Subject: Right robot hand for our laboratory arms

Hello,

We run robot laboratories where arms work with tools and objects made for people. Two-finger grippers can't turn a screwdriver or shift an object within the grasp. We need a five-finger right hand on a short forearm, with 21 driven axes. We expect to take 150 a year. It is a premium product, but we maintain the hands ourselves and pay for every repair.

The palm, without the thumb, should be no wider than 100 mm. From the arm's flange to the middle fingertip we can allow 350 mm. Hand and forearm together may weigh 1 kg. Each finger joint should bend at least 80 degrees wherever the finger stands, and an open hand should close within half a second.

In the closing direction, each digit must press with 20 N at the middle of its fingertip pad for a few seconds, and carry half a kilogram there for as long as a task lasts. The joints must give way when somebody pushes them. We also need to measure contact forces up to 20 N at the fingertips, along the digits and in the palm.

The arm has an ISO 9409-1-50-4-M6 flange. Our cabinet supplies 24 V DC and 240 W on an M12 cable, which also carries two stop channels. Either channel must cut the motors while the electronics stay on. Data runs over CAN-FD or Ethernet on M8 cables. No cable may hang outside the hand, where it would snag.

The rooms are dry and at normal temperature. Our technicians must be able to exchange a finger at the bench with ordinary tools and no soldering, and to take the hand off without unbolting the forearm from the arm.

Regards,
Head of laboratory operations

# The design

**Where 21 motors can go**

Twenty-one axes split naturally into four for each finger and five for the thumb. The first choice is where their motors live. A forearm has room for all of them, with tendons running to the joints. But every tendon would then cross a wrist that has to come apart, and tendons stretch and need re-tensioning, which this customer would pay for. I put each motor in the hand, close to its own joint. Only power and data cross the wrist.

The hand must then be built round its gearmotors. The largest is 18 mm long: a 10 mm motor behind an 8 mm reducer. Laid across a knuckle, it would fill almost the whole 20 mm finger pitch before any bearing or link is added. So the motors lie along the links, and a bevel pair turns the corner at each hinge. A worm would turn the corner too, but it would lock against a push. The bevels and planetary reducers can be driven backward.

The drives also set how short a link can be. The short proximal link is 31.5 mm: 8.6 to clear the knuckle ball, a 1.4 crossbar, a 12.6 window for the drive, and 8.9 from reducer to hinge. Index and little finger use this short build; middle and ring finger use a long one with links of 39, 33 and 27 mm. Two builds cover four fingers, which keeps the spares shelf small.

**Torque at the joints**

The worst case is 20 N on a straight long finger. Its pad's middle lies 18.3 mm from the last hinge, 51.3 from the middle one and 90.3 from the knuckle. That asks for 0.37, 1.03 and 1.81 N m.

Three motor sizes give peaks of 2.6, 5.2 and 9.4 mN m. Behind them sit a 170:1 reducer (73 % efficient) and bevels of 31 to 15 teeth (81 %). The knuckle gets 0.0094 × 170 × 0.73 × 2.07 × 0.81 = 1.95 N m. The other two get 1.08 and 0.54. The middle hinge has only 5 % in hand.

The motors turn at 36,000 rpm, which would give about 615 deg/s at a hinge. I limit it to 520. The longest stroke, 110 degrees, then takes 0.21 s plus acceleration.

**Hinges**

Each hinge has a hexagon shaft through the next link's tongue, the bevel wheel and an encoder magnet. Its ends run in two bronze bushes, which also cap the joint's sides; one has a 1.5 mm hole for pressing the shaft out. At a small hinge the tooth force puts about 200 N on a 3 × 2 mm journal, or 33 MPa. Bronze bears that; a ball bearing that small would not. A selected shim sets the end float to 0.04 mm. The pinion has its own flanged bush, so its thrust stays off the reducer.

The bevels have modules of 0.35 and 0.425. I have them metal injection moulded in 16MnCr5 and case-hardened, because each hand needs 15 pairs and a pinion carries teeth, collar, journal and hexagon in one piece. I estimate 2,300 MPa on the flanks at 20 N, close to what they can take, so this needs a test.

**Spreading the fingers in a thin palm**

The palm is only about 21 mm thick at the knuckles, and a knuckle ball takes 16.6 of that. A spread motor 12.4 mm tall cannot stand there as well. Instead, each knuckle drive sits in a carrier that swings inside the palm. The spread drive stands 44.5 mm behind the knuckle and moves the carrier's tail pin with a forked lever. The fork gears down by 2.4 in mid-range but only 0.8 at the widest end.

A shoulder screw alone would bend under a grip. The carrier's tail therefore slides between the deck's roof and the lever, with 0.03 mm at each sliding face. The carrier is 42CrMo4, because its two thin rails must carry the twist of a bent finger pushed sideways. Aluminium would twist three times as far.

**The thumb**

The thumb's proximal link is 24.5 mm between hinges, and the two joint balls leave about 8.6 mm. The 11 mm drive of the last joint doesn't fit there, so it goes in the tip. The rotation drive lies in the metacarpal and the next hinge's drive in a carrier that rolls in two 15 × 21 × 4 bearings. The lift drive stands inside a hollow post, which turns in two more such bearings in the palm frame. A 50-to-20 spur pair swings the post.

At 20 N the root needs 1.82 N m (91 mm of lever). Lift has 1.95 and swing 2.62.

**Frames, shells and wrist**

At 150 hands a year I machine the frames from 7075 and print the shells in PA12. Neither needs a mould, and a cracked shell can be reprinted. Printed shells get 0.2 mm of clearance. The soft fingertip pads are moulded in NBR.

The palm frame is a 2 mm floor, thickened behind the levers and stiffened by four ribs underneath and two on top. A separate deck carries the four spread drives, so they are assembled on the bench.

At the wrist, a 26 mm spigot with a key pin locates the hand and a threaded collar draws it home. Two 6 × 18 mm bars join the wrist to the forearm base and carry the power board. The arm flange is bolted on first, where its screws can be reached, and the forearm slides over it.

**Leads, boards and touch**

Every motor has its own driver board. At each hinge the flexible circuit is wound three turns round the encoder magnet, like a clock spring, so no loop shows outside. Sixteen 25 N force sensors sit in five tips, ten links and the palm, with one more film under the thumb's pad. The power board has two switches in series for the motor supply, one per stop channel. The logic supply bypasses them.

**Assembly and repair**

Fingers are built from the tip inward. The deck goes onto the palm frame, then each finger slides back with its pin entering the open fork, and one slotted stud holds it. Main board, palm shell, thumb, neck and back cover follow. To exchange a finger, the technician removes the back cover, pulls two plugs and takes out the stud. Opening a hinge needs a press.

**Check against the brief**

- 21 driven axes: met.
- Palm width 100 mm: met, about 90.
- Length 350 mm: met, 198 + 111.5 = 309.5.
- Mass 1 kg: 890 g estimated, to be weighed.
- 80 degrees of bend: met by the four fingers. The thumb's root lifts by only 75, and its middle hinge misses 80 where the thumb lies low and its pad lands on the palm first; whether both will do is a question for the laboratory, not yet answered. The fingers' outer two joints and the thumb's last reach 90. At the far ends of spread, a fuller sleeve would meet the palm at about 75. So the proximal sleeve's rim is cut back by up to 2 mm on the palm side, which bares more of the joint. At 80 degrees of bend and 30 of spread, the rim's corner (8.2 mm to the side, 7.6 along the link, 2.3 toward the pad) stands 8.2 sin 30 + (2.3 sin 80 - 7.6 cos 80) cos 30 = 4.9 mm behind the knuckle. At that height, 7.9 above the hinge, the palm's edge begins at 2.2 + 7.9 tan 22 = 5.4. The thumb's middle hinge, turned toward the palm, would meet a full mound at about 50 degrees. So the mound's lip ends 40 mm from the thumb's root. At 80 degrees the sleeve stands 7.6 sin 80 - 9.5 cos 80 = 5.8 mm behind the hinge, or 40.7 from the root, and clears it.
- Closing in 0.5 s: 0.22 s at full speed, set by the thumb's swing of 110 degrees at 508 deg/s; to be tested with acceleration.
- 20 N at the pad's middle: not yet certain. The middle hinge's 5 % rests on estimated efficiencies; these, the bevel teeth and the windings' heat are to be tested, and a shortfall needs a stronger motor there. At the pad's front edge a straight long finger gives 18 N.
- Half a kilogram held: met by rated torque, 0.727 N m / 90.3 mm = 8 N. Motor temperature is to be tested.
- Joints give way: to be tested; the gearing can be driven backward, but the push needed is not yet known.
- Contact forces to 20 N: the range of 25 N is enough, but it isn't shown that the sensors feel the whole force, because the shells also bear on the frames. Calibration all over each shell is to be tested.
- 240 W: with all motors stalled at peak, the windings take 5 × 5.6 + 10 × 6.8 + 6 × 8.7 = 148 W. Met while gripping; in fast motion the controller caps the motors at 10 A, which is all 240 W. The logic can take 0.5 A more, so the cap must come down to 9.5 A and be tested.
- Arm flange, cables and stop channels: met by layout (four holes on a 50 mm circle, M12 and M8 sockets); the stop function is to be tested.
- No cable outside the hand: met, all leads run under the shells. The cabinet's own cables plug into the forearm's side and must be tied to the arm.
- Hand removed at the collar: met, the forearm stays bolted.
- Dry rooms at normal temperature: met, no seals are needed.
- Finger exchange: no soldering is needed; drawing the carrier's tail out past the closed palm shell is to be tested, as the room there is tight and the tail's pin has to rise 0.5 mm over the pivot bush. If it jams, the shell's front must be cut back.
- Price: not costed.

Some weak spots remain. Sideways, a straight middle finger holds only 0.64 / 0.0903 = 7 N at the end of its spread, and neighbours can part by only about 11 degrees. Knuckle backlash of 0.05 to 0.07 mm becomes 0.7 to 1 mm at a long fingertip. With 20 N on all four fingers I estimate that the tips sink 3 mm. There are no brakes, so a stop drops the object. A falling tool can injure someone, and the short links and the knuckle carriers have no room for a brake behind the motor. So this hazard stays open. The hand's instructions, still to be written, must warn of the drop, and allow objects that could hurt someone only where guards keep people clear of their fall. The laboratory has yet to tell me whether its rooms have them.

design.py (build123d, millimetres) builds the pieces and their assembly, and ends with product, the parts list, where each made piece names the folder of its shop programs. Its other words: bodies: what moves as one, the first standing still; joins: how the copies of a body hold; joints: a tree, each at 0 in the pose drawn; loops: pins that close a linkage; couples: gears, screws, belts and cables; cables: drawn only; order: each copy with the way it comes from, and how far; show: about six seconds of the product at work; stands: false if it is held, hung or bolted down; mounted: what a wall, door or bench holds; part_of: the larger machine; yearly: how many are made in a year; spec: the ratings, loads, sizes and flows of such a product; drives: what moves each axis; tools: tool points with their payload. Part 1 of 5:

FILE: design.py
"""Five-finger robot hand with 21 driven axes, right, on its forearm."""

import math
from collections import defaultdict, namedtuple
from functools import cache

from build123d import *


# ---------------------------------------------------------------- skeleton
# Hand frame: origin in the wrist, x toward the elbow, y toward the thumb, z out of the palm.
# Link frame: origin on the link's own hinge, x toward the tip, y along the hinge, z toward the pad.
WRIST_HEIGHT, HAND_PITCH, HAND_ROLL = 24.3, 6.5, 13
KNUCKLE_Z = 5
Build = namedtuple("Build", "name proximal middle tip")
LONG, SHORT = Build("long", 39, 33, 27), Build("short", 31.5, 28.5, 24)
Finger = namedtuple("Finger", "x y build spread_range pose")  # pose: spread, MCP, PIP, DIP
FINGERS = {
    "index": Finger(-95, 31, SHORT, (-10, 30), (4, 7, 38, 10)),
    "middle": Finger(-99, 11, LONG, (-20, 25), (8, 2, 33, 22)),
    "ring": Finger(-99, -9, LONG, (-25, 20), (0, -2, 43, 15)),
    "little": Finger(-92, -29, SHORT, (-30, 10), (-3, 4, 31, 21)),
}
MCP_RANGE, PIP_RANGE, DIP_RANGE = (-5, 90), (-10, 90), (-20, 90)
POST_X, POST_Y, POST_Z = -17, 14.5, 23.5  # where the thumb's first two axes cross
METACARPAL, THUMB_PROXIMAL, THUMB_TIP = 46.5, 24.5, 29
THUMB_HEADING, THUMB_RISE, THUMB_ROLL, THUMB_MCP_POSE, THUMB_IP_POSE = 15, 22, 40, 0, 0
ABDUCTION_RANGE, LIFT_RANGE, ROLL_RANGE = (-35, 75), (0, 75), (0, 105)  # heading from the fingers; rise from the seat; pad from facing the palm

# ---------------------------------------------------------------- drives
# The motors have the outer rotor of the smallest aircraft motors, in a can, with a thermistor in the winding; all give 6.2 mN m an ampere.
#   Their air gaps bear 4.6 kPa of shear at the rated torque and 12 at the peak, and the windings then take 1.2 W and 9 W at most.
Motor = namedtuple("Motor", "name d length stator_d stack ohms rated peak grams")  # torques in N m
MOTOR_A = Motor("A", 10, 6, 7.4, 2.6, 32, 0.001, 0.0026, 2.4)
MOTOR_B = Motor("B", 12, 6.8, 9, 3.3, 9.6, 0.002, 0.0052, 4)
MOTOR_C = Motor("C", 12, 10, 9, 6.5, 3.8, 0.0035, 0.0094, 6)
MOTOR_RPM, CAN_WALL, AIR_GAP, END_TURNS, ENCODER_CAP = 36000, 0.25, 0.12, 0.6, 1.1
# The reducers are compound planetaries in two planes. A sun drives four stepped planets round the fixed ring; their second step, with a
#   tooth less, drives the output ring, which has a tooth less too. At the peak torque the hardened teeth bear 650 MPa at the root at most.
Drive = namedtuple("Drive", "name motor teeth module efficiency box_d box_flats box_l nose_l socket grams")  # teeth: sun, planet, ring
DRIVE_A = Drive("A", MOTOR_A, (12, 20, 52), 0.16, 0.73, 11, 10.2, 5, 0, 1.5, 2.8)
DRIVE_B = Drive("B", MOTOR_B, (12, 20, 52), 0.2, 0.73, 13, 12.2, 5.6, 0, 1.5, 4.4)
DRIVE_C = Drive("C", MOTOR_C, (12, 20, 52), 0.2, 0.73, 13, 12.2, 8, 0, 2.5, 6.4)
DRIVE_D = DRIVE_B._replace(name="D", teeth=(14, 26, 66), module=0.15, efficiency=0.67, nose_l=1.3)  # for the axes with no pinion after it: spread and thumb rotation
# Driven backward, reducer and bevels pass on only half of a load. So a grasp is squeezed for a moment and then held at a third of that current:
#   0.14 W a motor at the rated torque, and 0.8 W with 2 kg on a fingertip. That warms a sleeve by 12 and 40 K, and the palm by 12 and 22.
BEVEL_YIELD, SPUR_YIELD, LEVER_YIELD = 0.81, 0.9, 0.96  # with the friction of their plain bearings
SOCKET_AF, OUTPUT_D, NOSE_D, OUTPUT_WEB = 2.5, 4, 6, 0.7  # the reducer's hexagon output; a socket's depth counts from the flange
MOTOR_PILOT, MOTOR_SHAFT_FLAT, DRIVE_EDGE, STUB_POINT = 0.4, 0.15, 0.7, 0.35
LEAD_ROOM = 0.2  # behind a motor, for the link sensor's lead
SEAT_PLAY = 0.04  # on the diameter of a bonded seat

# ---------------------------------------------------------------- hinges
Hinge = namedtuple("Hinge", "name module slot tongue hub neck hexagon journal seat cap wall_front wall_back flat waist socket flange magnet cup")
SMALL = Hinge("small", 0.35, 3.5, 1.25, 3.0, 2.6, 3.5, 3, 5, 6, 5.9, 8.9, 3.7, 5.3, DRIVE_B.socket, 6.5, 4.9, 6.5)
LARGE = Hinge("large", 0.425, 4.4, 1.55, 3.8, 3.3, 4.5, 4, 6, 7, 7.1, 11.1, 4.3, 6.4, DRIVE_C.socket, 7.7, 6.1, 8.1)
THUMB_HINGE = SMALL._replace(cap=7)
JOURNAL_L, JOURNAL_PLAY, END_FLOAT = 2, 0.03, 0.04  # a hinge's shaft runs in its two bronze caps: 33 MPa with 20 N at the fingertip
PINION_BUSH, BUSH_FLANGE = (4, 5.5), 0.5  # it takes the tooth force off the reducer, and the pinion's thrust on its flange
COLLAR_SINK = 0.2  # the pinion's collar stands so far in the seat of that flange
FLANGE_SEAT = BUSH_FLANGE + COLLAR_SINK
WHEEL_TEETH, PINION_TEETH, PRESSURE_ANGLE = 31, 15, 27.5
TOOTH_SHIFT, TOOTH_SWELL, BACKLASH, ROOT_CLEARANCE = 0.4, 0.08, 0.16, 0.2  # in modules; the pinion's teeth are thicker by the swell, the wheel's thinner
# The bevels are pressed dense after sintering, case-hardened to 60 HRC and greased. Their flanks bear most at the pinion's inner point of
#   single contact: with a load factor of 1.1, 1490 MPa at the drives' rated torque (1500 last) and 2310 with 2 kg at a fingertip (2400 leave no mark).
SHIM = 0.1  # behind each wheel, chosen from 0.04 to 0.16 in steps of 0.02 for a backlash of 0.05 to 0.07
END_SHIM, END_SHIM_PLAY = 0.2, 0.2  # on the journal beside the ring magnet, chosen from 0.04 to 0.36 in steps of 0.02 for the end float; it drops in through the cap's seat
TONGUE_PLAY = 0.03  # between a hinge shaft's ground flats and its link's broached hexagon
MOULDED_PLAY = 0.05  # across a hexagon that stays as moulded and quenched
DRIFT_D = 1.5  # a hole in the far cap, through which the shaft and the near cap are pressed out
FINGER_BALL, KNUCKLE_BALL, THUMB_MCP_BALL, THUMB_IP_BALL = 7, 8.3, 8.5, 7.4  # radii
BALL_GAP, GUARD_WALL, SLIT_PLAY, GLUE_LINE, FIT = 0.25, 0.8, 0.4, 0.15, 0.2  # FIT: round all that a sintered piece slides over
GUARD_RING, FINGER_RING, RING_GROOVE = 6.5, 5.2, (0.3, 0.15)  # the rings on a knuckle's and a finger's guard; width and depth of such fine grooves
SLIT_ANGLES = (-56, 120)
SLOT_CORNER, WINDOW_CORNER, CROSSBAR, LEAD_IN = 1.5, 1, 1.2, 0.3
RAIL = {DRIVE_A: 6.3, DRIVE_B: 7.3, DRIVE_C: 7.3}  # outer radius of a frame round that drive
HEX_PLAY, PRESS = 0.02, 0.02  # play across a hexagon; interference of a pin or a bush
ENCODER_GAP, READ_HEAD = 0.3, (2, 1.8, 0.9)
DRIVER, DRIVER_TAPE = (14.5, 7, 0.6), 0.1  # the board of one drive, with the insulating tape under it
DRIVER_BOARD = (*DRIVER[:2], round(DRIVER[2] - DRIVER_TAPE, 1))
DRIVER_PARTS = ((3.1, 0.55), (2.25, 0.9))  # within so far of its middle line its parts stand so high
# Every lead ends in a keyed board-to-flex plug of 0.35 pitch. A driver has a socket for its motor, and two alike for bus and sensors.
DRIVER_SOCKETS, SOCKET_HIGH = {"motor": (-4.85, 1.05), "rear": (-5.2, -1.05), "front": (1.6, -1.05)}, 0.8  # the height is with the plug on
FLEX_SOCKET = (4, 2.4, SOCKET_HIGH + 0.2)  # such a socket on a stiffened end of a flexible circuit
FILM = 0.3  # a film sensor
CUSHION_D, CUSHION_HIGH, CUSHION_GAP, CUSHION_PITCH = 3.6, 0.7, 0.5, 7  # a dome on the film, which its shell squeezes with 2 N
LINK_SENSOR, TIP_SENSOR, PALM_SENSOR, SENSOR_SOCKET = (4, 4, FILM), (4.5, 4.5, 1.6), (7, 20, FILM), 1.6
FLEX, FLEX_WIDTH = 0.12, 2.4  # the flexible circuits, where they lie still
# Where they move they are 0.05 thick and 1.8 wide, with one layer of 18 um rolled copper in the middle. At each hinge they are wound round the
#   ring magnet in a cup, like a clock spring: R 2.5 at the least, 200 deg of travel (135 with two strips), and 0.07 % of strain a stroke.
COIL_FLEX, COIL_WIDTH, COIL_TURNS, CUP_WALL, CUP_GAP = 0.05, 1.8, 3, 0.12, 0.2  # the gap is beside the tongue, for the coil's inner end
COIL_EXIT, CUP_SLIT, COIL_ENTRY = 238, 24, 340  # angles of a coil's outer end in its head, of the slit there, and of its inner end on the tongue, from x toward z
POWER_WIRE_D, SIGNAL_CABLE_D = 1.8, 3  # the wrist's harness: two wires of 0.75 mm2, and a cable of eight cores

# ---------------------------------------------------------------- finger skin
# Rows: share of the length, half width, back, front. Rims: (x, z) from the hinge, back to front.
PROXIMAL_ROWS = [(0, 8.3, -9.0, 7.8), (0.25, 8.5, -9.1, 8.0), (0.5, 8.5, -9.1, 8.0), (0.75, 8.4, -9.0, 7.9), (1, 8.3, -8.9, 7.6)]
MIDDLE_ROWS = [(0, 7.6, -8.0, 6.9), (0.25, 7.65, -8.1, 7.15), (0.5, 7.6, -8.1, 7.2), (0.75, 7.55, -8.0, 7.1), (1, 7.55, -7.9, 6.9)]
TIP_ROWS = [(0, 7.3, -7.4, 6.5), (0.25, 7, -7, 6.5), (0.5, 6.6, -6.4, 6.35), (0.75, 6.2, -5.9, 6.0), (1, 5.7, -5.3, 5.5)]
TIP_DOME, FULLNESS, RIM_EDGE = 5.5, 2.15, 0.5
KNUCKLE_RIM = [(5.8, -11), (4.9, -7), (4.2, -3), (6.8, 1.3), (9.1, 4.5), (11.2, 10)]  # cut back on the palm side to bend 80 deg at the ends of spread
ROOT_RIM = [(1.6, -10), (2.2, -3), (3.6, 1.4), (6.4, 4.1), (9.2, 9)]  # cut back on the palm side to bend 90 deg
MOUTH_RIM = [(-1.8, -10), (-2.2, -3), (-3.1, 2), (-5.6, 9)]
BARB = 0.4
TIP_FRAME = dict(start=9.5, end=19, half=3, top=0.4, screw=11.3)
PAD_START, PAD_END, PAD_FLOOR, PAD_PROUD = 9.6, 0.9, 2, 0.6
PIMPLE_D, PIMPLE_HIGH, PIMPLE_PITCH = 0.8, 0.15, 1.7
BUTTON_D, BUTTON_HIGH = 2.8, 0.4  # under each pad; it keeps the tip's force sensor pressed
NAIL_LENGTH, NAIL_WIDTH, NAIL_PROUD = 12, 8.6, 0.35

# ---------------------------------------------------------------- thumb
THUMB_ROWS = [(0, 9.8, -11.8, 7.4), (0.25, 10, -11.8, 7.5), (0.5, 9.6, -11.3, 7.6), (0.75, 9.0, -10.3, 7.7), (1, 8.5, -9.0, 7.6)]
THUMB_TIP_ROWS = [(0, 8.1, -8.5, 7.8), (0.25, 8.3, -8.6, 8.1), (0.5, 8.2, -8.3, 8.2), (0.75, 8.0, -8.0, 8.1), (1, 7.5, -7.5, 7.6)]
THUMB_DOME = 7.5
THUMB_ROOT_RIM = [(-4, -14), (-1.2, -7), (2.8, -1.5), (6, 3.6), (9, 9)]
THUMB_RING_D = 10  # the flat ring round the knuckle's cap
THUMB_MOUTH_RIM = [(-1.6, -12), (-2.0, -4), (-3.0, 1), (-5.6, 9)]
THUMB_TIP_RIM = [(1.7, -11), (2.2, -3), (3.8, 1.4), (6.8, 4.3), (9.9, 10)]
THUMB_PAD_START, THUMB_PAD_WIDTH, THUMB_PAD_TURN, THUMB_PAD_FLOOR, THUMB_SENSOR_AT = 9, 12.6, 54, 3.4, 24.4
THUMB_BAR = dict(start=9, end=16.6, half=2.5, high=4)
THUMB_NOSE = 21.2
# Mound rows: x from the post, half width, height above the seat.
MOUND_ROWS = [(-11.6, 1.5, 1.0), (-10.4, 5.2, 3.2), (-7.2, 9, 7.2), (-3, 11.4, 10.3), (4, 14.2, 14.4), (14, 17.4, 19.8), (25, 18.8, 24.7), (33, 17.6, 26.9), (41, 13.6, 27.1), (46.4, 7.2, 24.2), (48, 1.8, 20)]
MOUND_WALL, MOUND_GAP, MOUND_MOUTH, MOUND_FRONT = 1.2, 0.5, 10.7, 38
MOUND_LIP = 40  # along the thumb; under it the mound ends here, for the MCP to bend 80 deg toward the palm
MOUND_RIM = [(40.4, 16), (39.1, 6), (38.8, -1), (40.6, -6.8), (45.6, -11.4), (52, -14)]  # (x, z) along the thumb; it stands back at the sides for the thumb to bend
MOUND_SCREW, MOUND_SCREW_SEAT = 27.2, -13.3  # on the far side
TUBE_D, RING_BEARING, RING_MAGNET = 15, (15, 21, 4), (16.6, 2)
CUP_D, CUP_END, CUP_CONE, CUP_BORE = 23, 36.5, (19.5, 26.6), 17.6
COLLAR_D, COLLAR_L = 20.4, 1.1
KEY_LENGTH, KEY_WIDTH, KEY_THICK = 14.2, 4.5, 1.5
FLEX_WAY, FLEX_WAY_AT = (FLEX_WIDTH + 0.9, 1.5), 5.3  # the leads' slot from a tube into its ball
LUG_WIDTH, HORN_ARC, HORN_IN, OVERRUN = 5, 30, 10.8, 3  # the stops of abduction and rotation: a lug between two horns
POST_LUG, ROLL_LUG, LUG_GAP = (11.7, 1.8), (11.4, COLLAR_L), 0.2  # reach and thickness
SPUR_MODULE, SPUR_WHEEL, SPUR_PINION, SPUR_WIDTH, SPUR_BACKLASH, POST_FLATS = 0.5, 50, 20, 3, 0.12, 14.2
POST_FLATS_PLAY = 0.15  # the spur wheel is centred by its round bore; the post's nut, at 4 N m, clamps it against 3.8 N m without lash
SPUR_HUB, POST_SLEEVE_D, POST_MAGNET_D = (16.6, 0.3), 16.4, 17.6  # hub and sleeve bear on the inner rings only
POST_NUT, POST_PITCH = (17, 2.4), 0.5  # across flats and thick; it alone holds the thumb in
ROLL_COIL_TURNS, POST_COIL_TURNS, POST_COIL_D = 3, 1.5, 7  # for 150 and 250 deg of travel; the post's is wound from that diameter outward

# ---------------------------------------------------------------- palm frame
FLOOR_BOTTOM, FLOOR_TOP, PLATE_TOP, BLOCK_TOP = -5.5, -3.5, -1.8, 9.5
PIVOT_BOSS_D, PIVOT_BUSH, PIVOT_FLANGE = 8.6, (3.5, 5), (7, 0.7)
PIVOT_PLAY, PIVOT_FLOAT = 0.05, 0.1  # a carrier can tip 1 deg on its stud
STUD_D, STUD_IN, STUD_RELIEF, STUD_HEAD, STUD_SLOT = 2.5, 2.3, (1.9, 0.9), (6, 1.1), (1, 0.5)
CARRIER_STEP, WHEEL_WAY = -5.4, (-4.8, -1.7)  # the slot's floor; (x, y) where it opens for the bevel wheel
CARRIER_RAIL = 3.2  # half the height of the rails beside the drive, whose edges end in lands 0.4 wide
TAIL_PIN_AT, TAIL_PIN_D, TAIL_PIN_L, TAIL_END = 31.5, 3, 12, 34
# A carrier's tail is a block that slides between the deck's roof and its lever, which lies on the floor; all three reach over the whole
#   range of spread. They take the tipping of a grip (55 N) after 0.1 deg and the roll of 20 N across a bent finger (170 N at each edge)
#   after 0.6 deg, so that the pivot's stud is never bent.
TAIL_RADIUS, TAIL_HALF, TAIL_LEAD_IN, SLIDE_PLAY = 7.8, 6, 1.8, 0.03
SPREAD_AT = 44.5  # knuckle to its spread drive
LEVER_THICK, LEVER_WIDTH, LEVER_HUB, LEVER_Z = 1.5, 7.4, 5.6, FLOOR_TOP + SLIDE_PLAY
LEVER_LENGTHS = {SHORT: 20.5, LONG: 22}  # the long fingers swing further, and the short ones' forks pass close by the palm's shell
PRONG_BEVEL = 1.5  # on a fork's outer corners
SPREAD_OVERRUN = 1  # so many degrees beyond its finger's range a lever meets a tooth of the plate, with the tail's pin still in its fork
PIN_MAGNET = (5, 1.5)
DECK_UNDER, DECK_TOP, ROOF_UNDER, EAVES_TOP, ROOF_TOP = -1.5, 5, 11.4, 12.6, 13.8
FLOOR_OUTLINE = [(-90, -31.4), (-72, -33.4), (-63, -35.6), (-56, -35.2), (-50, -31), (-36, -25), (-13, -17.6), (-2, -12), (-2, 14), (-20, 26), (-38, 33.5), (-58, 39), (-66, 39), (-74, 36), (-94, 32.5), (-97, 14), (-97, -12)]
FLOOR_REBATE = (-33.6, 1)  # y and depth; it clears the back cover under the little finger's tail
# Behind the levers the floor thickens to a plate, which laps the ribs under it and carries their load on into the tower.
#   With 20 N on each of four straight fingers (12 N m there) the ribs bear 140 MPa (160 last in 7075), and 250 at the rim of a screw hole (500 yield).
PLATE_EDGE = [(-52, -40), (-52, -26), (-42, -26), (-42, -17), (-55, -17), (-55, -11), (-48, -11), (-48, -3), (-58.5, -3), (-58.5, 5), (-48, 5), (-48, 13),
              (-56, 13), (-56, 19), (-44.5, 19), (-44.5, 28), (-57, 28), (-57, 45)]  # a tooth on each side of each lever
RIBS = {-14: (-88, -79, -18), 1: (-90, -79, -32), 16: (-88, -79, -31), 30: (-80, -68, -37)}  # y: where its low nose and its full depth begin, and where it ends
RIB_WIDTH, RIB_BOTTOM, RIB_NOSE = 6, -9, -7
TOP_RIBS = [((-37.5, -23), (5, 13)), ((-33, -17), (-15, -9.5))]  # (x, y)
RIB_FILLET, FILLET_ZONE = 1, ((-45, -22), (-20, 15))  # along their roots; x and y of its reach
BAYS = (-21, -6.5, 8.5, 23)  # between the ribs, for the MCP drivers
MCP_DRIVER_X, FLEX_PORT_D, BUSH_BORE = -73.5, 4, 3.2
# A finger's two leads stand on edge between floor and carrier, in a free loop: R 3 at the least, and 0.2 % of strain over the whole spread.
FLEX_PORT, FLEX_ANCHOR, FLEX_LOOP = (10, 20), (8, -22), (16, 4)  # radius and angle from the pivot, in the floor and on the carrier; the loop's centre and radius
CMC_DRIVER, WIRE_PORT = (-40, 8.5), (-35.5, -6.5)
CLAMP, CLAMP_X, CLAMP_SLOT = (2, 6, 2), -31.5, (1.2, 1.5)  # open at one side; it holds the stiffened ends of the post's two leads
HARNESS_CLIP, HARNESS_CLIP_AT, HARNESS_WAYS = (4, 12, 5), (-39.6, 4.5), (-2.5, 2.5)  # on a rib; it relieves the main board's lands, and keeps cable and wires off the spur gears
DECK_OUTLINE = [(-64, -36), (-57, -36), (-40, -28), (-36, -14), (-42, -7), (-42, 10), (-38.5, 16), (-38.5, 32.5), (-56, 41), (-66, 41), (-70, 20), (-70, -16)]
ROOF_OUTLINE = [(-74, -33), (-55.5, -33), (-55.5, -20), (-61.3, -12), (-61.3, 14), (-58, 19), (-58, 36), (-74, 36)]
EAVES = [((-66, -55.5), (-36.5, -30)), ((-69, -58), (33, 39.5))]  # (x, y); the roof's low wings over the outer tails
ROOF_TAB, PANEL_LAP = (-80, 3), ((-76, -69.5), (-31, 5), 0.8)  # front and half width of the tabs that the panels rest on; x, y and height of the root panel's lap
DECK_SCREWS = [(-39.3, -14), (-51, 1), (-41.8, 16), (-41.5, 30)]
DECK_FOOT_D, DECK_PILOT = 5, 0.6
BLOCK_D, LAND_D, SWING_BLOCK_TOP = 23.6, 19.4, 4.5
SWING_BUSH_L, SEAT_CORNER = 4, 3.5
REAR_FACE, REAR_WALL, REAR_HALF = -2, 8, 11
NECK_SCREWS, NECK_DOWELS = [(y, z) for y in (-6, 6) for z in (6, -2)], [(0, 6.5), (0, -2.5)]
NECK_SCREW_DEPTH, NECK_DOWEL_DEPTH = 6, 3.2
MAIN_BOARD, MAIN_AT, MAIN_HOLES = (28, 42, 1), (-56, 4), [(x, y) for x in (-60.5, -51.5) for y in (-14, 16)]
COVER_SCREWS, COVER_BOSS_D = [(x, y) for x in (-75, -35) for y in (-14, 16)], 6.2
PANEL_SCREWS, BAND_SCREWS, PANEL_BOSS_D = [(-31, -19.5), (-13, -14.6)], [(-29, 1), (-34.3, 23)], 4.8
MAIN_SOCKETS, MAIN_SOCKET_IN = (19, 9, -1, -11), 2.4  # y of the fingers' plugs at the front edge, and of the two at the rear
MAIN_HARNESS_LANDS, MAIN_HARNESS_Y = (-44, -47), 8.5  # x of the power wires' and the cable's holes, which lie between two ribs
BOARD_STRIP = (MAIN_BOARD[0], RIB_WIDTH + 1, 0.25)  # insulates the main board from a rib
PALM_SENSOR_AT = (-65, -7)

# ---------------------------------------------------------------- palm skin
# Sections (y, z), from the back of the little finger's edge over the palm and round the back
PALM_ROWS = {
    2: [(-17, -10.5), (-20, 0), (-18, 8.5), (-14, 14.3), (-9.5, 17.6), (-4.5, 19.5), (0.5, 20), (6, 19.1), (10.5, 17), (15, 13.2), (18.5, 7.6), (20, 0), (17, -10.5), (9.5, -17.6), (0, -20), (-10, -17.3)],
    -6: [(-18.5, -9.8), (-22.3, 1.5), (-20.5, 10), (-15.5, 16), (-9.5, 19), (-3, 20.6), (3.5, 21.9), (10, 23), (16, 23.4), (21, 21.5), (25, 13), (26.3, 2), (24.6, -10.3), (13, -18), (1, -20), (-10, -16.8)],
    -17: [(-23.5, -6.8), (-28.5, 4), (-26.5, 12), (-20.5, 17.6), (-13, 19.6), (-5.5, 20.5), (1, 22.6), (10, 24.5), (20, 24.5), (28, 22.4), (32, 14), (33, 3), (30.6, -9.9), (17, -17), (2, -19), (-12, -15)],
    -31: [(-31, -3.8), (-35.5, 5.5), (-33, 13), (-26, 18), (-16.5, 19), (-7.5, 19.3), (0.5, 22.5), (12, 24.5), (25, 24.5), (35.5, 22.2), (39, 14), (39.5, 3.5), (35, -8.5), (21, -16), (3, -18), (-16, -13.5)],
    -46: [(-36.8, -3.2), (-41.2, 5.5), (-38.3, 12.8), (-30, 17), (-18.5, 17.3), (-7.5, 17.8), (2, 22.3), (14, 24.5), (28, 24.5), (40, 22), (43.5, 14), (44, 4), (38.5, -8), (24, -15.3), (4, -17), (-19, -13)],
    -60: [(-39.2, -4.4), (-44, 4.5), (-40, 12.6), (-30.5, 16.2), (-19, 16.3), (-8, 16.4), (3, 17.8), (12, 22), (24, 23.8), (35.5, 21.8), (43, 13.5), (45.6, 4.5), (39.5, -7.5), (25, -14.2), (4, -15.8), (-21, -12.6)],
    -72: [(-37.3, -5), (-42.6, 4.5), (-38.8, 12.4), (-29.5, 15.9), (-19, 15.3), (-9, 15.8), (1, 15.6), (11, 16.8), (21, 17.8), (31, 18), (40.5, 13), (44.6, 4.5), (38.5, -7), (25, -13), (3, -14.6), (-22, -11.2)],
    -84: [(-35.6, -5.2), (-40.2, 4.5), (-36.6, 11.6), (-29, 14.6), (-19, 13.1), (-9, 15.3), (1, 13.4), (11, 15.4), (21, 13.8), (31, 15.3), (38.8, 11.8), (42, 4.5), (37.4, -5.5), (26, -10), (2, -11), (-24, -9)],
    -96: [(-35.1, -5.1), (-39.0, 4.5), (-35.8, 11), (-29, 13.2), (-19, 10.2), (-9, 13.8), (1, 10.8), (11, 13.8), (21, 11), (31, 13.5), (37.8, 11.2), (41, 4.5), (37, -5.2), (27, -7.6), (1, -7.5), (-25, -7.3)],
    -106: [(-34.8, -4.8), (-38.8, 4.5), (-35.6, 10.8), (-29, 12.8), (-19, 9.4), (-9, 12.8), (1, 9.4), (11, 12.8), (21, 9.6), (31, 12.8), (37.6, 10.8), (40.8, 4.5), (36.6, -4.9), (27, -7.2), (1, -7.2), (-25, -7.2)],
}
PALM_WALL, SEAT_Z, SEAT_THICK, WELL_D, SEAM, SEAM_DEPTH = 1.3, 22.5, 2, 24.4, 0.45, 0.45
SHELL_EDGE = 0.8  # the blend round the arches and the wrist
ARCH_BACK, ARCH_HALF, ARCH_LEAN = 2.2, 6.5, 22  # the arches lean back so that a finger can stand upright
ROOT_SEAM = [(-73, -50), (-73, -36), (-72, -24), (-72, -10), (-73, 5), (-77, 15), (-85, 20), (-110, 21)]
BAND_SEAM = [(-67, 55), (-67, 36), (-68, 20), (-63, 7), (-53, -2), (-38, -5), (-22, -6), (-11, -10), (-7, -18), (-6, -35)]
PARTING = [(-110, -5), (-50, -5), (-25, -8), (5, -15)]  # (x, z) on the little finger's side
PARTING_Z = 3  # on the thumb's side

# ---------------------------------------------------------------- wrist and forearm
NECK_D, NECK_END, NECK_BORE, NECK_WALL, NECK_SEAM_X = 37, 22, 26, 3.5, 12
NECK_PORT_D, NECK_BUSH_BORE, NECK_PORTS = 5, 4, [(-3.2, -8.8), (3.2, -8.8)]  # for the signal cable and for the power wires
LOCK_THREAD, LOCK_PITCH, LOCK_D, LOCK_START, LOCK_END = 35, 1, 39.4, 14.5, 28.5
# As the hand goes on, the spigot enters 10 before it is home, the key 8.5, the collar's thread 7.5 and the plug 5.
SOCKET_FLANGE_D, SOCKET_FLANGE_END, SOCKET_D, SOCKET_START, SOCKET_END, KEY_AT = 33.4, 26, 30, 12, 32, 14.8
KEY_L, KEY_OUT, KEY_POCKET, SPINE_SCREW_DEPTH, SPINE_DOWEL_DEPTH = 12, 8.5, 9, 7, 3.5
PLUG_SPAN, PLUG_IN, JACK_D, JACK_END, CONTACTS = (6.5, 11.5), 5, 22, 26, (6.6, 16)
PLUG_ACCESS_D = 4.8  # the neck's screws come out through the plug's flange
PEG_D, PLUG_PEG, JACK_PEG = 2, (0, 10.5), (0, 8)  # they clock plug and receptacle to the key
LOCK_SCREW_X = 24  # on the far side
CUFF_ROWS = [(17.3, 21.5), (26.4, 23.5)]  # (x, radius)
ARM_ROWS = [(26.9, 23.6), (50, 28.1), (75, 32.3), (98, 35)]
ARM_WALL = 1.8
SPINE_WIDTH, SPINE_HIGH, SPINE_Y, SPINE_SCREW_Z, ARM_PORT_D = 6, 18, 6.5, 3.5, 7  # two bars on edge
BASE_START, BASE_FLOOR, BASE_END, BASE_RECESS_D, BASE_SCREW_X, BASE_SCREW_ANGLES = 92, 102, 111, 58, 95, (30, 150, 270)
FLANGE_D, FLANGE_END, FLANGE_BORE, FLANGE_SCREW_X, FLANGE_SCREW_ANGLES, FLANGE_SCREW_DEPTH = 64, 111.5, 22, 106.5, (20, 110, 200, 280), 7.5  # one screw is off the square, so that the forearm fits one way only
ISO_CIRCLE, ISO_SPIGOT, ISO_SPIGOT_L, ISO_DOWEL, ISO_BOLT, ISO_HEAD = 50, 31.5, 4, 6, 6.6, (11, 6.5)  # ISO 9409-1-50-4-M6
POWER_BOARD, POWER_AT, POWER_HOLES, POWER_SPACER = (62, 24, 1.6), 65.5, [(x, y) for x in (38, 93) for y in (-SPINE_Y, SPINE_Y)], 2
POWER_SCREW_DEPTH = 3.8
INLETS = {"Supply inlet": (51, 12), "Bus inlet": (69, 8), "Network inlet": (84, 8)}  # x and thread, on the far side
INLET_FACE, INLET_WALL, INLET_BAY = 25.5, 1.8, ((42, 92), 9)
INLET_LANDS = {"supply": 56.5, "stop": 51.9, "bus": 74.5, "network": 87.1}  # x of their wires on the power board
HARNESS_LANDS = {"power": 37.3, "signal": 45.7}
LINK_PLUG, LINK_AT = (10, 16, 7), 51  # each half of the inlets' connector under the spine, and where they meet


# ================================================================ features
CUT, KEEP = Mode.SUBTRACT, Mode.INTERSECT
FAR = 200
ACROSS = {"x": Plane.YZ, "y": Plane(origin=(0, 0, 0), x_dir=(0, 0, 1), z_dir=(0, 1, 0)), "z": Plane.XY}  # sketch axes: (y, z), (z, x), (x, y)


def both(size):
    return (-size, size)


def polar(radius, degrees):
    return (radius * math.cos(math.radians(degrees)), radius * math.sin(math.radians(degrees)))


def block(xs, ys, zs, mode=Mode.ADD):
    """A box between the given limits."""
    with Locations(tuple((a + b) / 2 for a, b in (xs, ys, zs))):
        Box(*(abs(b - a) for a, b in (xs, ys, zs)), mode=mode)


def prism(outline, axis, span, mode=Mode.ADD):
    """A sketch extruded along an axis between two limits."""
    extrude(ACROSS[axis].offset(min(span)).location * outline, abs(span[1] - span[0]), dir=ACROSS[axis].z_dir, mode=mode)


def disc(d, *centres):
    with BuildSketch() as sketch:
        with Locations(*(centres or [(0, 0)])):
            Circle(d / 2)
    return sketch.sketch


def hexagon(flats, at=(0, 0)):
    with BuildSketch() as sketch:
        with Locations(at):
            RegularPolygon(flats / 2, 6, major_radius=False)
    return sketch.sketch


def panel(us, vs, corner=0):
    with BuildSketch() as sketch:
        with Locations((sum(us) / 2, sum(vs) / 2)):
            Rectangle(abs(us[1] - us[0]), abs(vs[1] - vs[0]))
        if corner:
            fillet(sketch.vertices(), corner)
    return sketch.sketch


def figure(points, corner=0):
    with BuildSketch() as sketch:
        with BuildLine():
            Polyline(*points, close=True)
        make_face()
        if corner:
            fillet(sketch.vertices(), corner)
    return sketch.sketch


def curved(points, *corners):
    """A spline through the points, closed by straight lines over the corners."""
    with BuildSketch() as sketch:
        with BuildLine():
            Spline(*points)
            Polyline(points[-1], *corners, points[0])
        make_face()
    return sketch.sketch


def closed(profile):
    """A profile brought in to the axis at both ends."""
    return [(profile[0][0], 0), *profile, (profile[-1][0], 0)]


def lathe(profile, axis="x", mode=Mode.ADD):
    """A profile of (length, radius) revolved about x or z."""
    plane = Plane.XY if axis == "x" else Plane(origin=(0, 0, 0), x_dir=(0, 0, 1), z_dir=(0, 1, 0))
    revolve(plane.location * figure(profile), Axis.X if axis == "x" else Axis.Z, mode=mode)


def ball(radius, x=0, mode=Mode.ADD):
    with Locations((x, 0, 0)):
        Sphere(radius, rotation=(90, 0, 0), mode=mode)


def lead_in(d, at, into):
    """The chamfer at the mouth of a bore; into is the way that the bore runs."""
    with Locations(Plane(origin=Vector(at) - Vector(into) * LEAD_IN, z_dir=into)):
        Cone(d / 2 + 2 * LEAD_IN, d / 2 - LEAD_IN, 3 * LEAD_IN, align=(Align.CENTER, Align.CENTER, Align.MIN), mode=CUT)


def skin(sections):
    """A smooth solid through closed sections, each a list of points."""
    return Solid.make_loft([Wire([Edge.make_spline([Vector(p) for p in points], periodic=True, parameters=list(range(len(points) + 1)))]) for points in sections])


def oval(x, half, back, front, power=FULLNESS):
    """A limb's section: a superellipse, widest level with the hinge."""
    bent = lambda v: math.copysign(abs(v) ** (2 / power), v)
    turns = [polar(1, -90 + 22.5 * k) for k in range(16)]
    return [(x, half * bent(c), (front if s > 0 else -back) * bent(s)) for c, s in turns]


def between(rows, at):
    """The row at that place, on curves through the given rows that never overshoot them."""
    rates = [[(v - u) / (b[0] - a[0]) for u, v in zip(a, b)] for a, b in zip(rows, rows[1:])]
    slopes = [rates[0], *([2 * p * q / (p + q) if p * q > 0 else 0 for p, q in zip(a, b)] for a, b in zip(rates, rates[1:])), rates[-1]]
    k = max(min(sum(r[0] <= at for r in rows) - 1, len(rows) - 2), 0)
    step = rows[k + 1][0] - rows[k][0]
    t = (at - rows[k][0]) / step
    return [(1 + 2 * t) * (1 - t) ** 2 * a + t * (1 - t) ** 2 * step * p + t * t * (3 - 2 * t) * b + t * t * (t - 1) * step * q
            for a, b, p, q in zip(rows[k], rows[k + 1], slopes[k], slopes[k + 1])]


def limb(rows, start, end, dome=0, proud=0):
    """The outer body of a link from start to end, closed by a dome of that depth."""
    count = 8 if dome else 4
    table = [(start + (end - dome - start) * k / count, *between(rows, k / count)[1:]) for k in range(count + 1)]
    for angle in (20, 40, 58, 74, 85) if dome else ():
        size, rise = polar(1, angle)
        table.append((end - dome + (dome + proud) * rise, *(v * size for v in rows[-1][1:])))
    return skin([oval(x, half + proud * half / rows[-1][1], back - proud * half / rows[-1][1], front + proud * half / rows[-1][1]) for x, half, back, front in table])


def trim(rim, at, side):
    """Cuts a sleeve back to its rim round the hinge at x = at; side is where the waste lies."""
    points = [(z, at + x) for x, z in rim]
    prism(curved(points, (points[-1][0], at + side * 20), (points[0][0], at + side * 20)), "y", both(30), CUT)


def round_rims(builder):
    fillet([edge for face in builder.faces().filter_by(GeomType.EXTRUSION) for edge in face.edges()], RIM_EDGE)


def skin_rims(builder):
    """The edges where a lofted skin meets the faces that it is cut to."""
    *cuts, outside = builder.faces().sort_by(SortBy.AREA)
    return [edge for face in cuts for edge in face.edges() if edge in outside.edges()]


# ================================================================ gears
def flank(teeth, shift, radius, pressure, backlash):
    """Half the angle that a tooth of module 1 takes up at that radius."""
    involute = lambda a: math.tan(a) - a
    pressure = math.radians(pressure)
    base = teeth / 2 * math.cos(pressure)
    return (math.pi / 2 + 2 * shift * math.tan(pressure) - backlash / 2) / teeth + involute(pressure) - involute(math.acos(min(base / radius, 1)))


def gap_side(teeth, shift, module, radii, pressure, backlash):
    """Points on one flank of a tooth gap, about the pitch point: x outward, y along the pitch line."""
    side = [polar(r, math.degrees(math.pi / teeth - flank(teeth, shift, r, pressure, backlash))) for r in radii]
    return [((u - teeth / 2) * module, v * module) for u, v in side]


def spur_gap(teeth):
    side = gap_side(teeth, 0, SPUR_MODULE, [teeth / 2 + h for h in (-1.25, -0.1, 1.2)], 20, SPUR_BACKLASH)
    other = [(u, -v) for u, v in side]
    with BuildSketch() as sketch:
        with BuildLine():
            ThreePointArc(*side)
            ThreePointArc(side[-1], (side[-1][0] + SPUR_MODULE / 2, 0), other[-1])
            ThreePointArc(*other[::-1])
            Line(other[0], side[0])
        make_face()
    return sketch.sketch


def bevel_gap(teeth, shift, module):
    """A gap with involute flanks and a fully round root."""
    start, end, thinner = teeth / 2 + shift - 1, teeth / 2 + shift + 1.2, BACKLASH - 2 * math.copysign(TOOTH_SWELL, shift)
    side = gap_side(teeth, shift, module, [start + (end - start) * (k / 4) ** 1.5 for k in range(5)], PRESSURE_ANGLE, thinner)
    other = [(u, -v) for u, v in side]
    with BuildSketch() as sketch:
        with BuildLine():
            Spline(*side)
            ThreePointArc(side[-1], (side[-1][0] + module / 2, 0), other[-1])
            Spline(*other[::-1])
            ThreePointArc(other[0], ((shift - 1 - ROOT_CLEARANCE) * module, 0), side[0])
        make_face()
    return sketch.sketch


def bevel_point(teeth, mate, module, height):
    """(z, radius) of a bevel gear's heel, so many modules above its pitch cone; the apex is the origin."""
    cone = math.atan2(teeth, mate)
    return (module * (mate / 2 - height * math.sin(cone)), module * (teeth / 2 + height * math.cos(cone)))


def bevel_gaps(teeth, mate, module, shift, first=0):
    cone = math.atan2(teeth, mate)
    sections = []
    for size in (0.5, 1.3):
        plane = Plane(origin=(size * module * teeth / 2, 0, size * module * mate / 2), x_dir=(math.cos(cone), 0, -math.sin(cone)), z_dir=(math.sin(cone), 0, math.cos(cone)))
        sections.append((plane.location * bevel_gap(teeth / math.cos(cone), shift, module * size)).faces()[0].outer_wire())
    gap = Solid.make_loft(sections, ruled=True)
    return [gap.rotate(Axis.Z, first + 360 * k / teeth) for k in range(teeth)]


def wheel_bevel(h, stock=0):
    """(z, radius) of both edges of the bevel on a wheel's back, along which its mould parts."""
    rim = h.module * WHEEL_TEETH / 2 - 0.02
    return [(h.module * PINION_TEETH / 2, rim), (h.slot - END_FLOAT / 2 - SHIM + stock, rim - 1.7 * h.module)]


def pinion_parting(h):
    """Where a pinion's teeth end in its thrust collar."""
    return h.module * WHEEL_TEETH / 2 + 0.05


def pinion_collar(h):
    return h.wall_front + COLLAR_SINK - END_FLOAT / 2


def bevel_wheel(h, stock=0):
    tip_z, tip_r = bevel_point(WHEEL_TEETH, PINION_TEETH, h.module, 1 - TOOTH_SHIFT)
    face, ((_, rim), (back, _)) = h.tongue + 0.05, wheel_bevel(h, stock)
    with BuildPart() as wheel:
        lathe([(face, 0), (face, tip_r * face / tip_z), (tip_z * rim / tip_r, rim), *wheel_bevel(h, stock), (back, 0)], "z")
        add(bevel_gaps(WHEEL_TEETH, PINION_TEETH, h.module, -TOOTH_SHIFT, 90 + 180 / WHEEL_TEETH), mode=CUT)
        prism(disc(2 * h.hub - 0.4), "z", (face, back))
        prism(hexagon(h.hexagon + MOULDED_PLAY), "z", (0, FAR), CUT)
    return wheel.part


def stub_point(end):
    """(z, radius) of the lead-in on a hexagon that enters a reducer."""
    return [(end, 0.6 * SOCKET_AF - STUB_POINT), (end - STUB_POINT, 0.6 * SOCKET_AF)]


def hexagon_stub(flats, start, end):
    with BuildPart() as stub:
        prism(hexagon(flats), "z", (start, end))
        lathe(closed([*stub_point(end), (start, 0.6 * SOCKET_AF)]), "z", KEEP)
    return stub.part


def shank_ends(flange, socket):
    """Where a pinion's journal and its hexagon end, with the reducer's flange at that z."""
    return flange - 0.05, flange + socket - 0.1


def pinion_shank(start, flange, socket, play, stock=0):
    """A pinion's journal and hexagon; stock is left for grinding."""
    shoulder, end = shank_ends(flange, socket)
    with BuildPart() as shank:
        prism(disc(PINION_BUSH[0] - JOURNAL_PLAY + 2 * stock), "z", (start, shoulder))
        add(hexagon_stub(SOCKET_AF - play, shoulder, end))
    return shank.part


def bevel_pinion(h, stock=0):
    tip_z, tip_r = bevel_point(PINION_TEETH, WHEEL_TEETH, h.module, 1 + TOOTH_SHIFT)
    face, collar = h.hub + 0.3, pinion_collar(h)
    with BuildPart() as pinion:
        lathe([(face, 0), (face, tip_r * face / tip_z), (tip_z, tip_r), (pinion_parting(h), tip_r), (pinion_parting(h), 0)], "z")
        add(bevel_gaps(PINION_TEETH, WHEEL_TEETH, h.module, TOOTH_SHIFT), mode=CUT)
        prism(disc(2 * tip_r), "z", (pinion_parting(h), collar))
        add(pinion_shank(collar, h.wall_back, h.socket, MOULDED_PLAY - HEX_PLAY, stock))
    return pinion.part


def spur_blank(teeth):
    with BuildPart() as blank:
        prism(disc(SPUR_MODULE * (teeth + 2)), "z", (0, SPUR_WIDTH))
        gap = Pos(SPUR_MODULE * teeth / 2, 0) * spur_gap(teeth)
        prism(Sketch([Rot(0, 0, 360 * (k + 0.5) / teeth) * gap.faces()[0] for k in range(teeth)]), "z", (0, SPUR_WIDTH), CUT)
    return blank.part


def post_key():
    with BuildSketch() as key:
        Circle(TUBE_D / 2 + HEX_PLAY)
        Rectangle(FAR, POST_FLATS + POST_FLATS_PLAY, mode=KEEP)
    return key.sketch


def make_bevel_wheel_small():
    return bevel_wheel(SMALL)


def make_bevel_wheel_large():
    return bevel_wheel(LARGE)


def make_bevel_pinion_small():
    return bevel_pinion(SMALL)


def make_bevel_pinion_large():
    return bevel_pinion(LARGE)


def make_spur_wheel():
    with BuildPart() as wheel:
        add(spur_blank(SPUR_WHEEL))
        prism(disc(SPUR_HUB[0]), "z", (SPUR_WIDTH, SPUR_WIDTH + SPUR_HUB[1]))
        prism(post_key(), "z", both(FAR), CUT)
    return wheel.part


GEAR_TOP, SWING_FLANGE = FLOOR_BOTTOM - SPUR_HUB[1], FLOOR_BOTTOM + SWING_BUSH_L
SPUR_SHANK = SPUR_WIDTH + SWING_FLANGE - GEAR_TOP


def make_spur_pinion():
    with BuildPart() as pinion:
        add(spur_blank(SPUR_PINION))
        add(pinion_shank(SPUR_WIDTH, SPUR_SHANK, DRIVE_C.socket, HEX_PLAY))
    return pinion.part


# ================================================================ hinge parts
def shaft_profile(h):
    """(z, radius) of the hinge shaft's turned end, from its tip to the hexagon."""
    middle = h.slot - END_SHIM / 2
    end, shoulder, journal = middle + JOURNAL_L, middle - END_FLOAT / 2, (h.journal - JOURNAL_PLAY) / 2
    return [(end, journal - 0.2), (end - 0.2, journal), (shoulder, journal), (shoulder, h.hexagon / 2 + 0.1), (shoulder - 0.35, h.hexagon / 2 + 0.45)]


def hinge_shaft(h):
    end = shaft_profile(h)
    with BuildPart() as shaft:
        prism(hexagon(h.hexagon), "z", both(end[0][0]))
        lathe([(end[0][0], 0), *end, *((-z, r) for z, r in end[::-1]), (-end[0][0], 0)], "z", KEEP)
    return shaft.part


CAP_RELIEF, CAP_PLAY = 0.5, 0.4  # drilled beyond the reamed length, for grease; round a cap's rim or a bush's flange, which locate nothing


def cheek(radius, d):
    """How far from a ball's middle its surface is d across."""
    return round(math.sqrt(radius ** 2 - d ** 2 / 4), 1)


def cap_profile(h, level):
    """(z, radius) of a hinge cap's outside, from the middle of its face to its foot."""
    rim, top, shoulder, shank = (h.cap - CAP_PLAY) / 2, level + 0.15, h.slot + JOURNAL_L, (h.seat + PRESS) / 2
    return [(top, 0), (top, rim - 0.3), (top - 0.3, rim), (shoulder, rim), (shoulder, shank), (h.slot + 0.15, shank), (h.slot, shank - 0.15)]


def hinge_cap(h, level, far=False):
    """A blind bronze bush, pressed in to its shoulder: it carries the hinge's shaft and stops it endwise."""
    with BuildPart() as cap:
        lathe([*cap_profile(h, level), (h.slot, 0)], "z")
        prism(disc(h.journal), "z", (h.slot, h.slot + JOURNAL_L), CUT)
        prism(disc(h.journal - 0.2), "z", (h.slot, h.slot + JOURNAL_L + CAP_RELIEF), CUT)
        if far:
            prism(disc(DRIFT_D), "z", (h.slot, FAR), CUT)
    return cap.part


def pinion_bush_profile(h):
    """(z, radius) of its outside, from the reducer's end to the flange's face."""
    face, shank, rim = h.wall_back - h.wall_front - COLLAR_SINK, (PINION_BUSH[1] + PRESS) / 2, (h.flange - CAP_PLAY) / 2
    return [(0.1, shank - 0.15), (0.25, shank), (face - BUSH_FLANGE, shank), (face - BUSH_FLANGE, rim), (face, rim)]


def pinion_bush(h):
    with BuildPart() as bush:
        lathe(closed(pinion_bush_profile(h)), "z")
        prism(disc(PINION_BUSH[0]), "z", both(FAR), CUT)
    return bush.part


def read_head_floor(h):
    return CARRIER_STEP if h is LARGE else -h.cup / 2 - 0.25 - READ_HEAD[2]


def guard(h, radius, shoe=True):
    """The middle of a joint's ball: it covers the bevel pair and has a slit for the tongue."""
    slit = both(h.tongue + SLIT_PLAY)
    fan = lambda *angles: figure([(0, 0), *(polar(3 * radius, a)[::-1] for a in angles)])
    with BuildPart() as cover:
        ball(radius)
        ball(radius - GUARD_WALL, mode=CUT)
        if shoe:
            block(both(1.2), (slit[1], h.slot), (read_head_floor(h), -radius))
            ball(radius, mode=KEEP)
        block((FIT - h.wall_front, FAR), both(h.slot - GLUE_LINE), (-FAR if shoe else CARRIER_STEP, FAR), KEEP)
        block((-FAR, -2), both(FAR), both(h.flat + FIT), CUT)
        if math.hypot(h.wall_front - SLOT_CORNER, h.slot, h.flat) < radius - 0.5:
            block((-FAR, SLOT_CORNER - h.wall_front), both(FAR), both(FAR), CUT)
        prism(fan(SLIT_ANGLES[0], 0, 60, SLIT_ANGLES[1]), "y", slit, CUT)
        prism(fan(180, 245), "y", slit, CUT)
        if not shoe:
            block((-FAR, 0), both(FAR), (-FAR, 0), CUT)
    return cover.part


def make_hinge_shaft_small():
    return hinge_shaft(SMALL)


def make_hinge_shaft_large():
    return hinge_shaft(LARGE)

def make_pinion_bush_small():
    return pinion_bush(SMALL)


def make_pinion_bush_large():
    return pinion_bush(LARGE)


FINGER_CHEEK, KNUCKLE_CHEEK = cheek(FINGER_BALL, SMALL.cap - 0.5), cheek(KNUCKLE_BALL, LARGE.cap - 0.5)
THUMB_CHEEK = cheek(THUMB_MCP_BALL, THUMB_RING_D)  # the same at both of the thumb's hinges


def make_finger_cap():
    return hinge_cap(SMALL, FINGER_CHEEK)


def make_knuckle_cap():
    return hinge_cap(LARGE, KNUCKLE_CHEEK)


def make_thumb_cap():
    return hinge_cap(THUMB_HINGE, THUMB_CHEEK)


def make_finger_drift_cap():
    return hinge_cap(SMALL, FINGER_CHEEK, far=True)


def make_knuckle_drift_cap():
    return hinge_cap(LARGE, KNUCKLE_CHEEK, far=True)


def make_thumb_drift_cap():
    return hinge_cap(THUMB_HINGE, THUMB_CHEEK, far=True)


def ringed_guard(h, radius, ring, shoe):
    """A guard with a fine ring on its palm side."""
    width, depth = RING_GROOVE
    with BuildPart() as groove:
        prism(disc(ring + width), "z", (0, FAR))
        prism(disc(ring - width), "z", (0, FAR), CUT)
        ball(radius - depth, mode=CUT)
    with BuildPart() as cover:
        add(guard(h, radius, shoe))
        add(groove.part, mode=CUT)
    return cover.part


def make_finger_guard():
    return ringed_guard(SMALL, FINGER_BALL, FINGER_RING, shoe=True)


def make_knuckle_guard():
    return ringed_guard(LARGE, KNUCKLE_BALL, GUARD_RING, shoe=False)


def make_post_guard():
    return guard(LARGE, KNUCKLE_BALL)


def make_thumb_knuckle_guard():
    return guard(SMALL, THUMB_MCP_BALL)


def make_thumb_tip_guard():
    return guard(SMALL, THUMB_IP_BALL)


# ================================================================ frames but for their balls
TRIM, TONGUE_STEP = 0.3, 0.05  # left on a blank beyond a tongue's end; between the cuts of its two set-ups


def root_face(radius):
    """Where a link's body begins, clear of the ball that its tongue turns in."""
    return radius + 0.3


def window_span(h, drive):
    return (-h.wall_back - drive.box_l - drive.motor.length - LEAD_ROOM, -h.wall_back)


def neck_start(h, radius):
    """Behind the ball's centre by so much the frame is milled flat."""
    return round(math.sqrt(radius ** 2 - h.slot ** 2 - h.flat ** 2), 1)


def ladder_profile(h, radius, drive, tail):
    """(x, radius) of an open frame's turned body, from the ball's centre back to its tail."""
    shoulder = 0.3 - h.wall_front
    return [(0, h.waist), (shoulder, h.waist), (shoulder, RAIL[drive]), (tail, RAIL[drive])]


def seat_mouth(h, radius):
    return min(cheek(radius, h.cap), THUMB_CHEEK if h is THUMB_HINGE else FAR)


def head(h, radius, floor=-FAR):
    """Slot, caps' seats and pinion's seat of a ball at the origin."""
    for side in (1, -1):
        lead_in(h.cap, (0, side * seat_mouth(h, radius), 0), (0, -side, 0))
        prism(disc(h.cap), "y", (side * (h.slot + JOURNAL_L), side * FAR), CUT)
    prism(panel((-h.wall_front, FAR), both(h.slot), SLOT_CORNER), "z", (floor, FAR), CUT)
    prism(disc(PINION_BUSH[1]), "x", (-h.wall_back - 1, FAR), CUT)
    prism(disc(h.flange), "x", (-h.wall_front - FLANGE_SEAT, FAR), CUT)
    prism(disc(h.seat), "y", both(FAR), CUT)


def ladder(h, radius, drive, tail, floor=-FAR):
    """A ball head at the origin, and behind it two rails with the drive's window between them."""
    with BuildPart() as frame:
        lathe([(0, 0), *ladder_profile(h, radius, drive, tail), (tail, 0)])
        ball(radius)
        for side in (1, -1):
            block((-FAR, -neck_start(h, radius)), both(FAR), (side * h.flat, side * FAR), CUT)
        head(h, radius, floor)
        prism(panel(window_span(h, drive), both((drive.box_flats + SEAT_PLAY) / 2), WINDOW_CORNER), "z", both(FAR), CUT)
    return frame.part


def tongue_outline(h, face, at=0):
    """Side view (z, x) of a tongue with its hub at x = at and its root at x = face."""
    with BuildSketch() as sketch:
        with Locations((0, at)):
            Circle(h.hub)
        with Locations((0, (at + face) / 2)):
            Rectangle(2 * h.neck, abs(face - at))
    return sketch.sketch


def tongue_waste(h, face, at=0):
    with BuildSketch() as waste:
        add(panel(both(20), (face, at + math.copysign(10, at - face))))
        add(tongue_outline(h, 2 * face - at, at), mode=CUT)
        fillet([v for v in waste.vertices() if abs(v.Y - face) < 0.01 and abs(v.X) < h.hub], WINDOW_CORNER)
    return waste.sketch


def tongue(h, face, at=0, corner=WINDOW_CORNER):
    """Cuts what lies beyond x = face down to a tongue with a hexagon hole at x = at."""
    way = math.copysign(1, at - face)
    prism(tongue_waste(h, face, at), "y", both(20), CUT)
    for side in (1, -1):
        prism(panel((face + way * TONGUE_STEP, at + way * 10), (side * h.tongue, side * 20), corner), "z", both(20), CUT)
    prism(hexagon(h.hexagon + TONGUE_PLAY, (0, at)), "y", both(FAR), CUT)


def spare_window(face, drive):
    """A lightening window behind the drive, in the links that are long enough for one."""
    span = (face + CROSSBAR + 0.5, window_span(SMALL, drive)[0] - CROSSBAR)
    return panel(span, both(drive.box_flats / 2 - 0.5), WINDOW_CORNER) if span[1] - span[0] > 2.5 else None


def link_frame(length, root, root_ball, drive):
    """A finger link: its ball at the origin, its tongue at x = -length."""
    face = root_face(root_ball) - length
    with BuildPart() as frame:
        add(ladder(SMALL, FINGER_BALL, drive, -length - root.hub - TRIM))
        tongue(root, face, -length)
        if spare := spare_window(face, drive):
            prism(spare, "z", both(FAR), CUT)
    return frame.part


def make_proximal_frame_long():
    return link_frame(LONG.proximal, LARGE, KNUCKLE_BALL, DRIVE_B)


def make_proximal_frame_short():
    return link_frame(SHORT.proximal, LARGE, KNUCKLE_BALL, DRIVE_B)


def make_middle_frame_long():
    return link_frame(LONG.middle, SMALL, FINGER_BALL, DRIVE_A)


def make_middle_frame_short():
    return link_frame(SHORT.middle, SMALL, FINGER_BALL, DRIVE_A)


def tip_frame_outline():
    """Side view (z, x): a tongue, stepped down under the force sensor."""
    with BuildSketch() as sketch:
        add(tongue_outline(SMALL, TIP_FRAME["end"]))
        add(panel((TIP_FRAME["top"], FAR), (root_face(FINGER_BALL), FAR), WINDOW_CORNER), mode=CUT)
    return sketch.sketch


def make_tip_frame():
    t = TIP_FRAME
    with BuildPart() as frame:
        prism(tip_frame_outline(), "y", both(t["half"]))
        for side in (1, -1):
            block((-FAR, t["start"]), (side * SMALL.tongue, side * FAR), both(FAR), CUT)
        prism(hexagon(SMALL.hexagon + TONGUE_PLAY), "y", both(FAR), CUT)
        prism(disc(1.6, (t["screw"], 0)), "z", both(FAR), CUT)
    return frame.part


BELLY = FLOOR_TOP + PIVOT_FLANGE[1] - KNUCKLE_Z


TAIL_START = window_span(LARGE, DRIVE_C)[0] - 0.1
TAIL_FACES = (LEVER_Z + LEVER_THICK + SLIDE_PLAY - KNUCKLE_Z, ROOF_UNDER - SLIDE_PLAY - KNUCKLE_Z)
TAIL_PROFILE = [(TAIL_START, RAIL[DRIVE_C]), (TAIL_START, TAIL_RADIUS), (TAIL_LEAD_IN - TAIL_END - TRIM, TAIL_RADIUS), (-TAIL_END - TRIM, TAIL_RADIUS - TAIL_LEAD_IN)]


def tail_plan():
    """Plan of a tail, which narrows behind the drive, and ends in an arc about the pivot."""
    with BuildSketch() as sketch:
        add(figure([(-TAIL_END, -TAIL_HALF), (TAIL_START, -RAIL[DRIVE_C]), (TAIL_START, RAIL[DRIVE_C]), (-TAIL_END, TAIL_HALF)]))
        Circle(TAIL_END, mode=KEEP)
    return sketch.sketch


def wheel_way():
    return panel((WHEEL_WAY[0], 20), (-LARGE.slot, WHEEL_WAY[1]), WINDOW_CORNER)


def make_knuckle_carrier():
    """Carries a finger's MCP drive, and swings inside the palm about the ball's centre."""
    with BuildPart() as tail:
        lathe(closed(TAIL_PROFILE[1:]))
        prism(tail_plan(), "z", TAIL_FACES, KEEP)
    with BuildPart() as carrier:
        add(ladder(LARGE, KNUCKLE_BALL, DRIVE_C, TAIL_START, CARRIER_STEP))
        for side in (1, -1):
            block((-FAR, -LARGE.wall_back), both(FAR), (side * CARRIER_RAIL, side * FAR), CUT)
        add(tail.part)
        block(both(FAR), both(FAR), (-FAR, BELLY), CUT)
        prism(wheel_way(), "z", (-FAR, 0), CUT)
        prism(disc(STUD_D), "z", (-FAR, 0), CUT)
        prism(disc(TAIL_PIN_D - PRESS, (-TAIL_PIN_AT, 0)), "z", both(FAR), CUT)
    return carrier.part


PIVOT_L = PIVOT_FLANGE[1] + FLOOR_TOP - FLOOR_BOTTOM
STUD_SHOULDER = (-PIVOT_L - PIVOT_FLOAT, (PIVOT_BUSH[0] - PIVOT_PLAY) / 2)
STUD_PROFILE = [(STUD_IN, STUD_D / 2 - 0.3), (STUD_IN - 0.3, STUD_D / 2), (STUD_RELIEF[1], STUD_D / 2), (STUD_RELIEF[1], STUD_RELIEF[0] / 2), (0, STUD_RELIEF[0] / 2), (0, STUD_SHOULDER[1]),
                STUD_SHOULDER, (STUD_SHOULDER[0], STUD_HEAD[0] / 2), (STUD_SHOULDER[0] - STUD_HEAD[1], STUD_HEAD[0] / 2)]
PIVOT_BUSH_PROFILE = [(-PIVOT_L, PIVOT_BUSH[1] / 2 - 0.15), (0.15 - PIVOT_L, (PIVOT_BUSH[1] + PRESS) / 2), (-PIVOT_FLANGE[1], (PIVOT_BUSH[1] + PRESS) / 2), (-PIVOT_FLANGE[1], PIVOT_FLANGE[0] / 2), (0, PIVOT_FLANGE[0] / 2)]


def make_pivot_stud():
    """A shoulder screw, put in from the back of the hand; it alone holds a finger in."""
    foot = STUD_PROFILE[-1][0]
    with BuildPart() as stud:
        lathe(closed(STUD_PROFILE), "z")
        block(both(FAR), both(STUD_SLOT[0] / 2), (foot, foot + STUD_SLOT[1]), CUT)
    return stud.part


def make_pivot_bush():
    with BuildPart() as bush:
        lathe(closed(PIVOT_BUSH_PROFILE), "z")
        prism(disc(PIVOT_BUSH[0]), "z", both(FAR), CUT)
    return bush.part


def spread_geometry(swing):
    """Length and angle of a spread lever with its carrier so many degrees off the middle of its range."""
    u, v = polar(TAIL_PIN_AT, swing)
    return math.hypot(SPREAD_AT - u, v), math.degrees(math.atan2(v, SPREAD_AT - u))


def spread_ratio(swing):
    """Degrees of the lever for one of its carrier: 2.4 in the middle of a range, 0.8 at the end of the widest."""
    return spread_geometry(swing + 0.5)[1] - spread_geometry(swing - 0.5)[1]


LEVER_SLOT_START = SPREAD_AT - TAIL_PIN_AT - 0.2
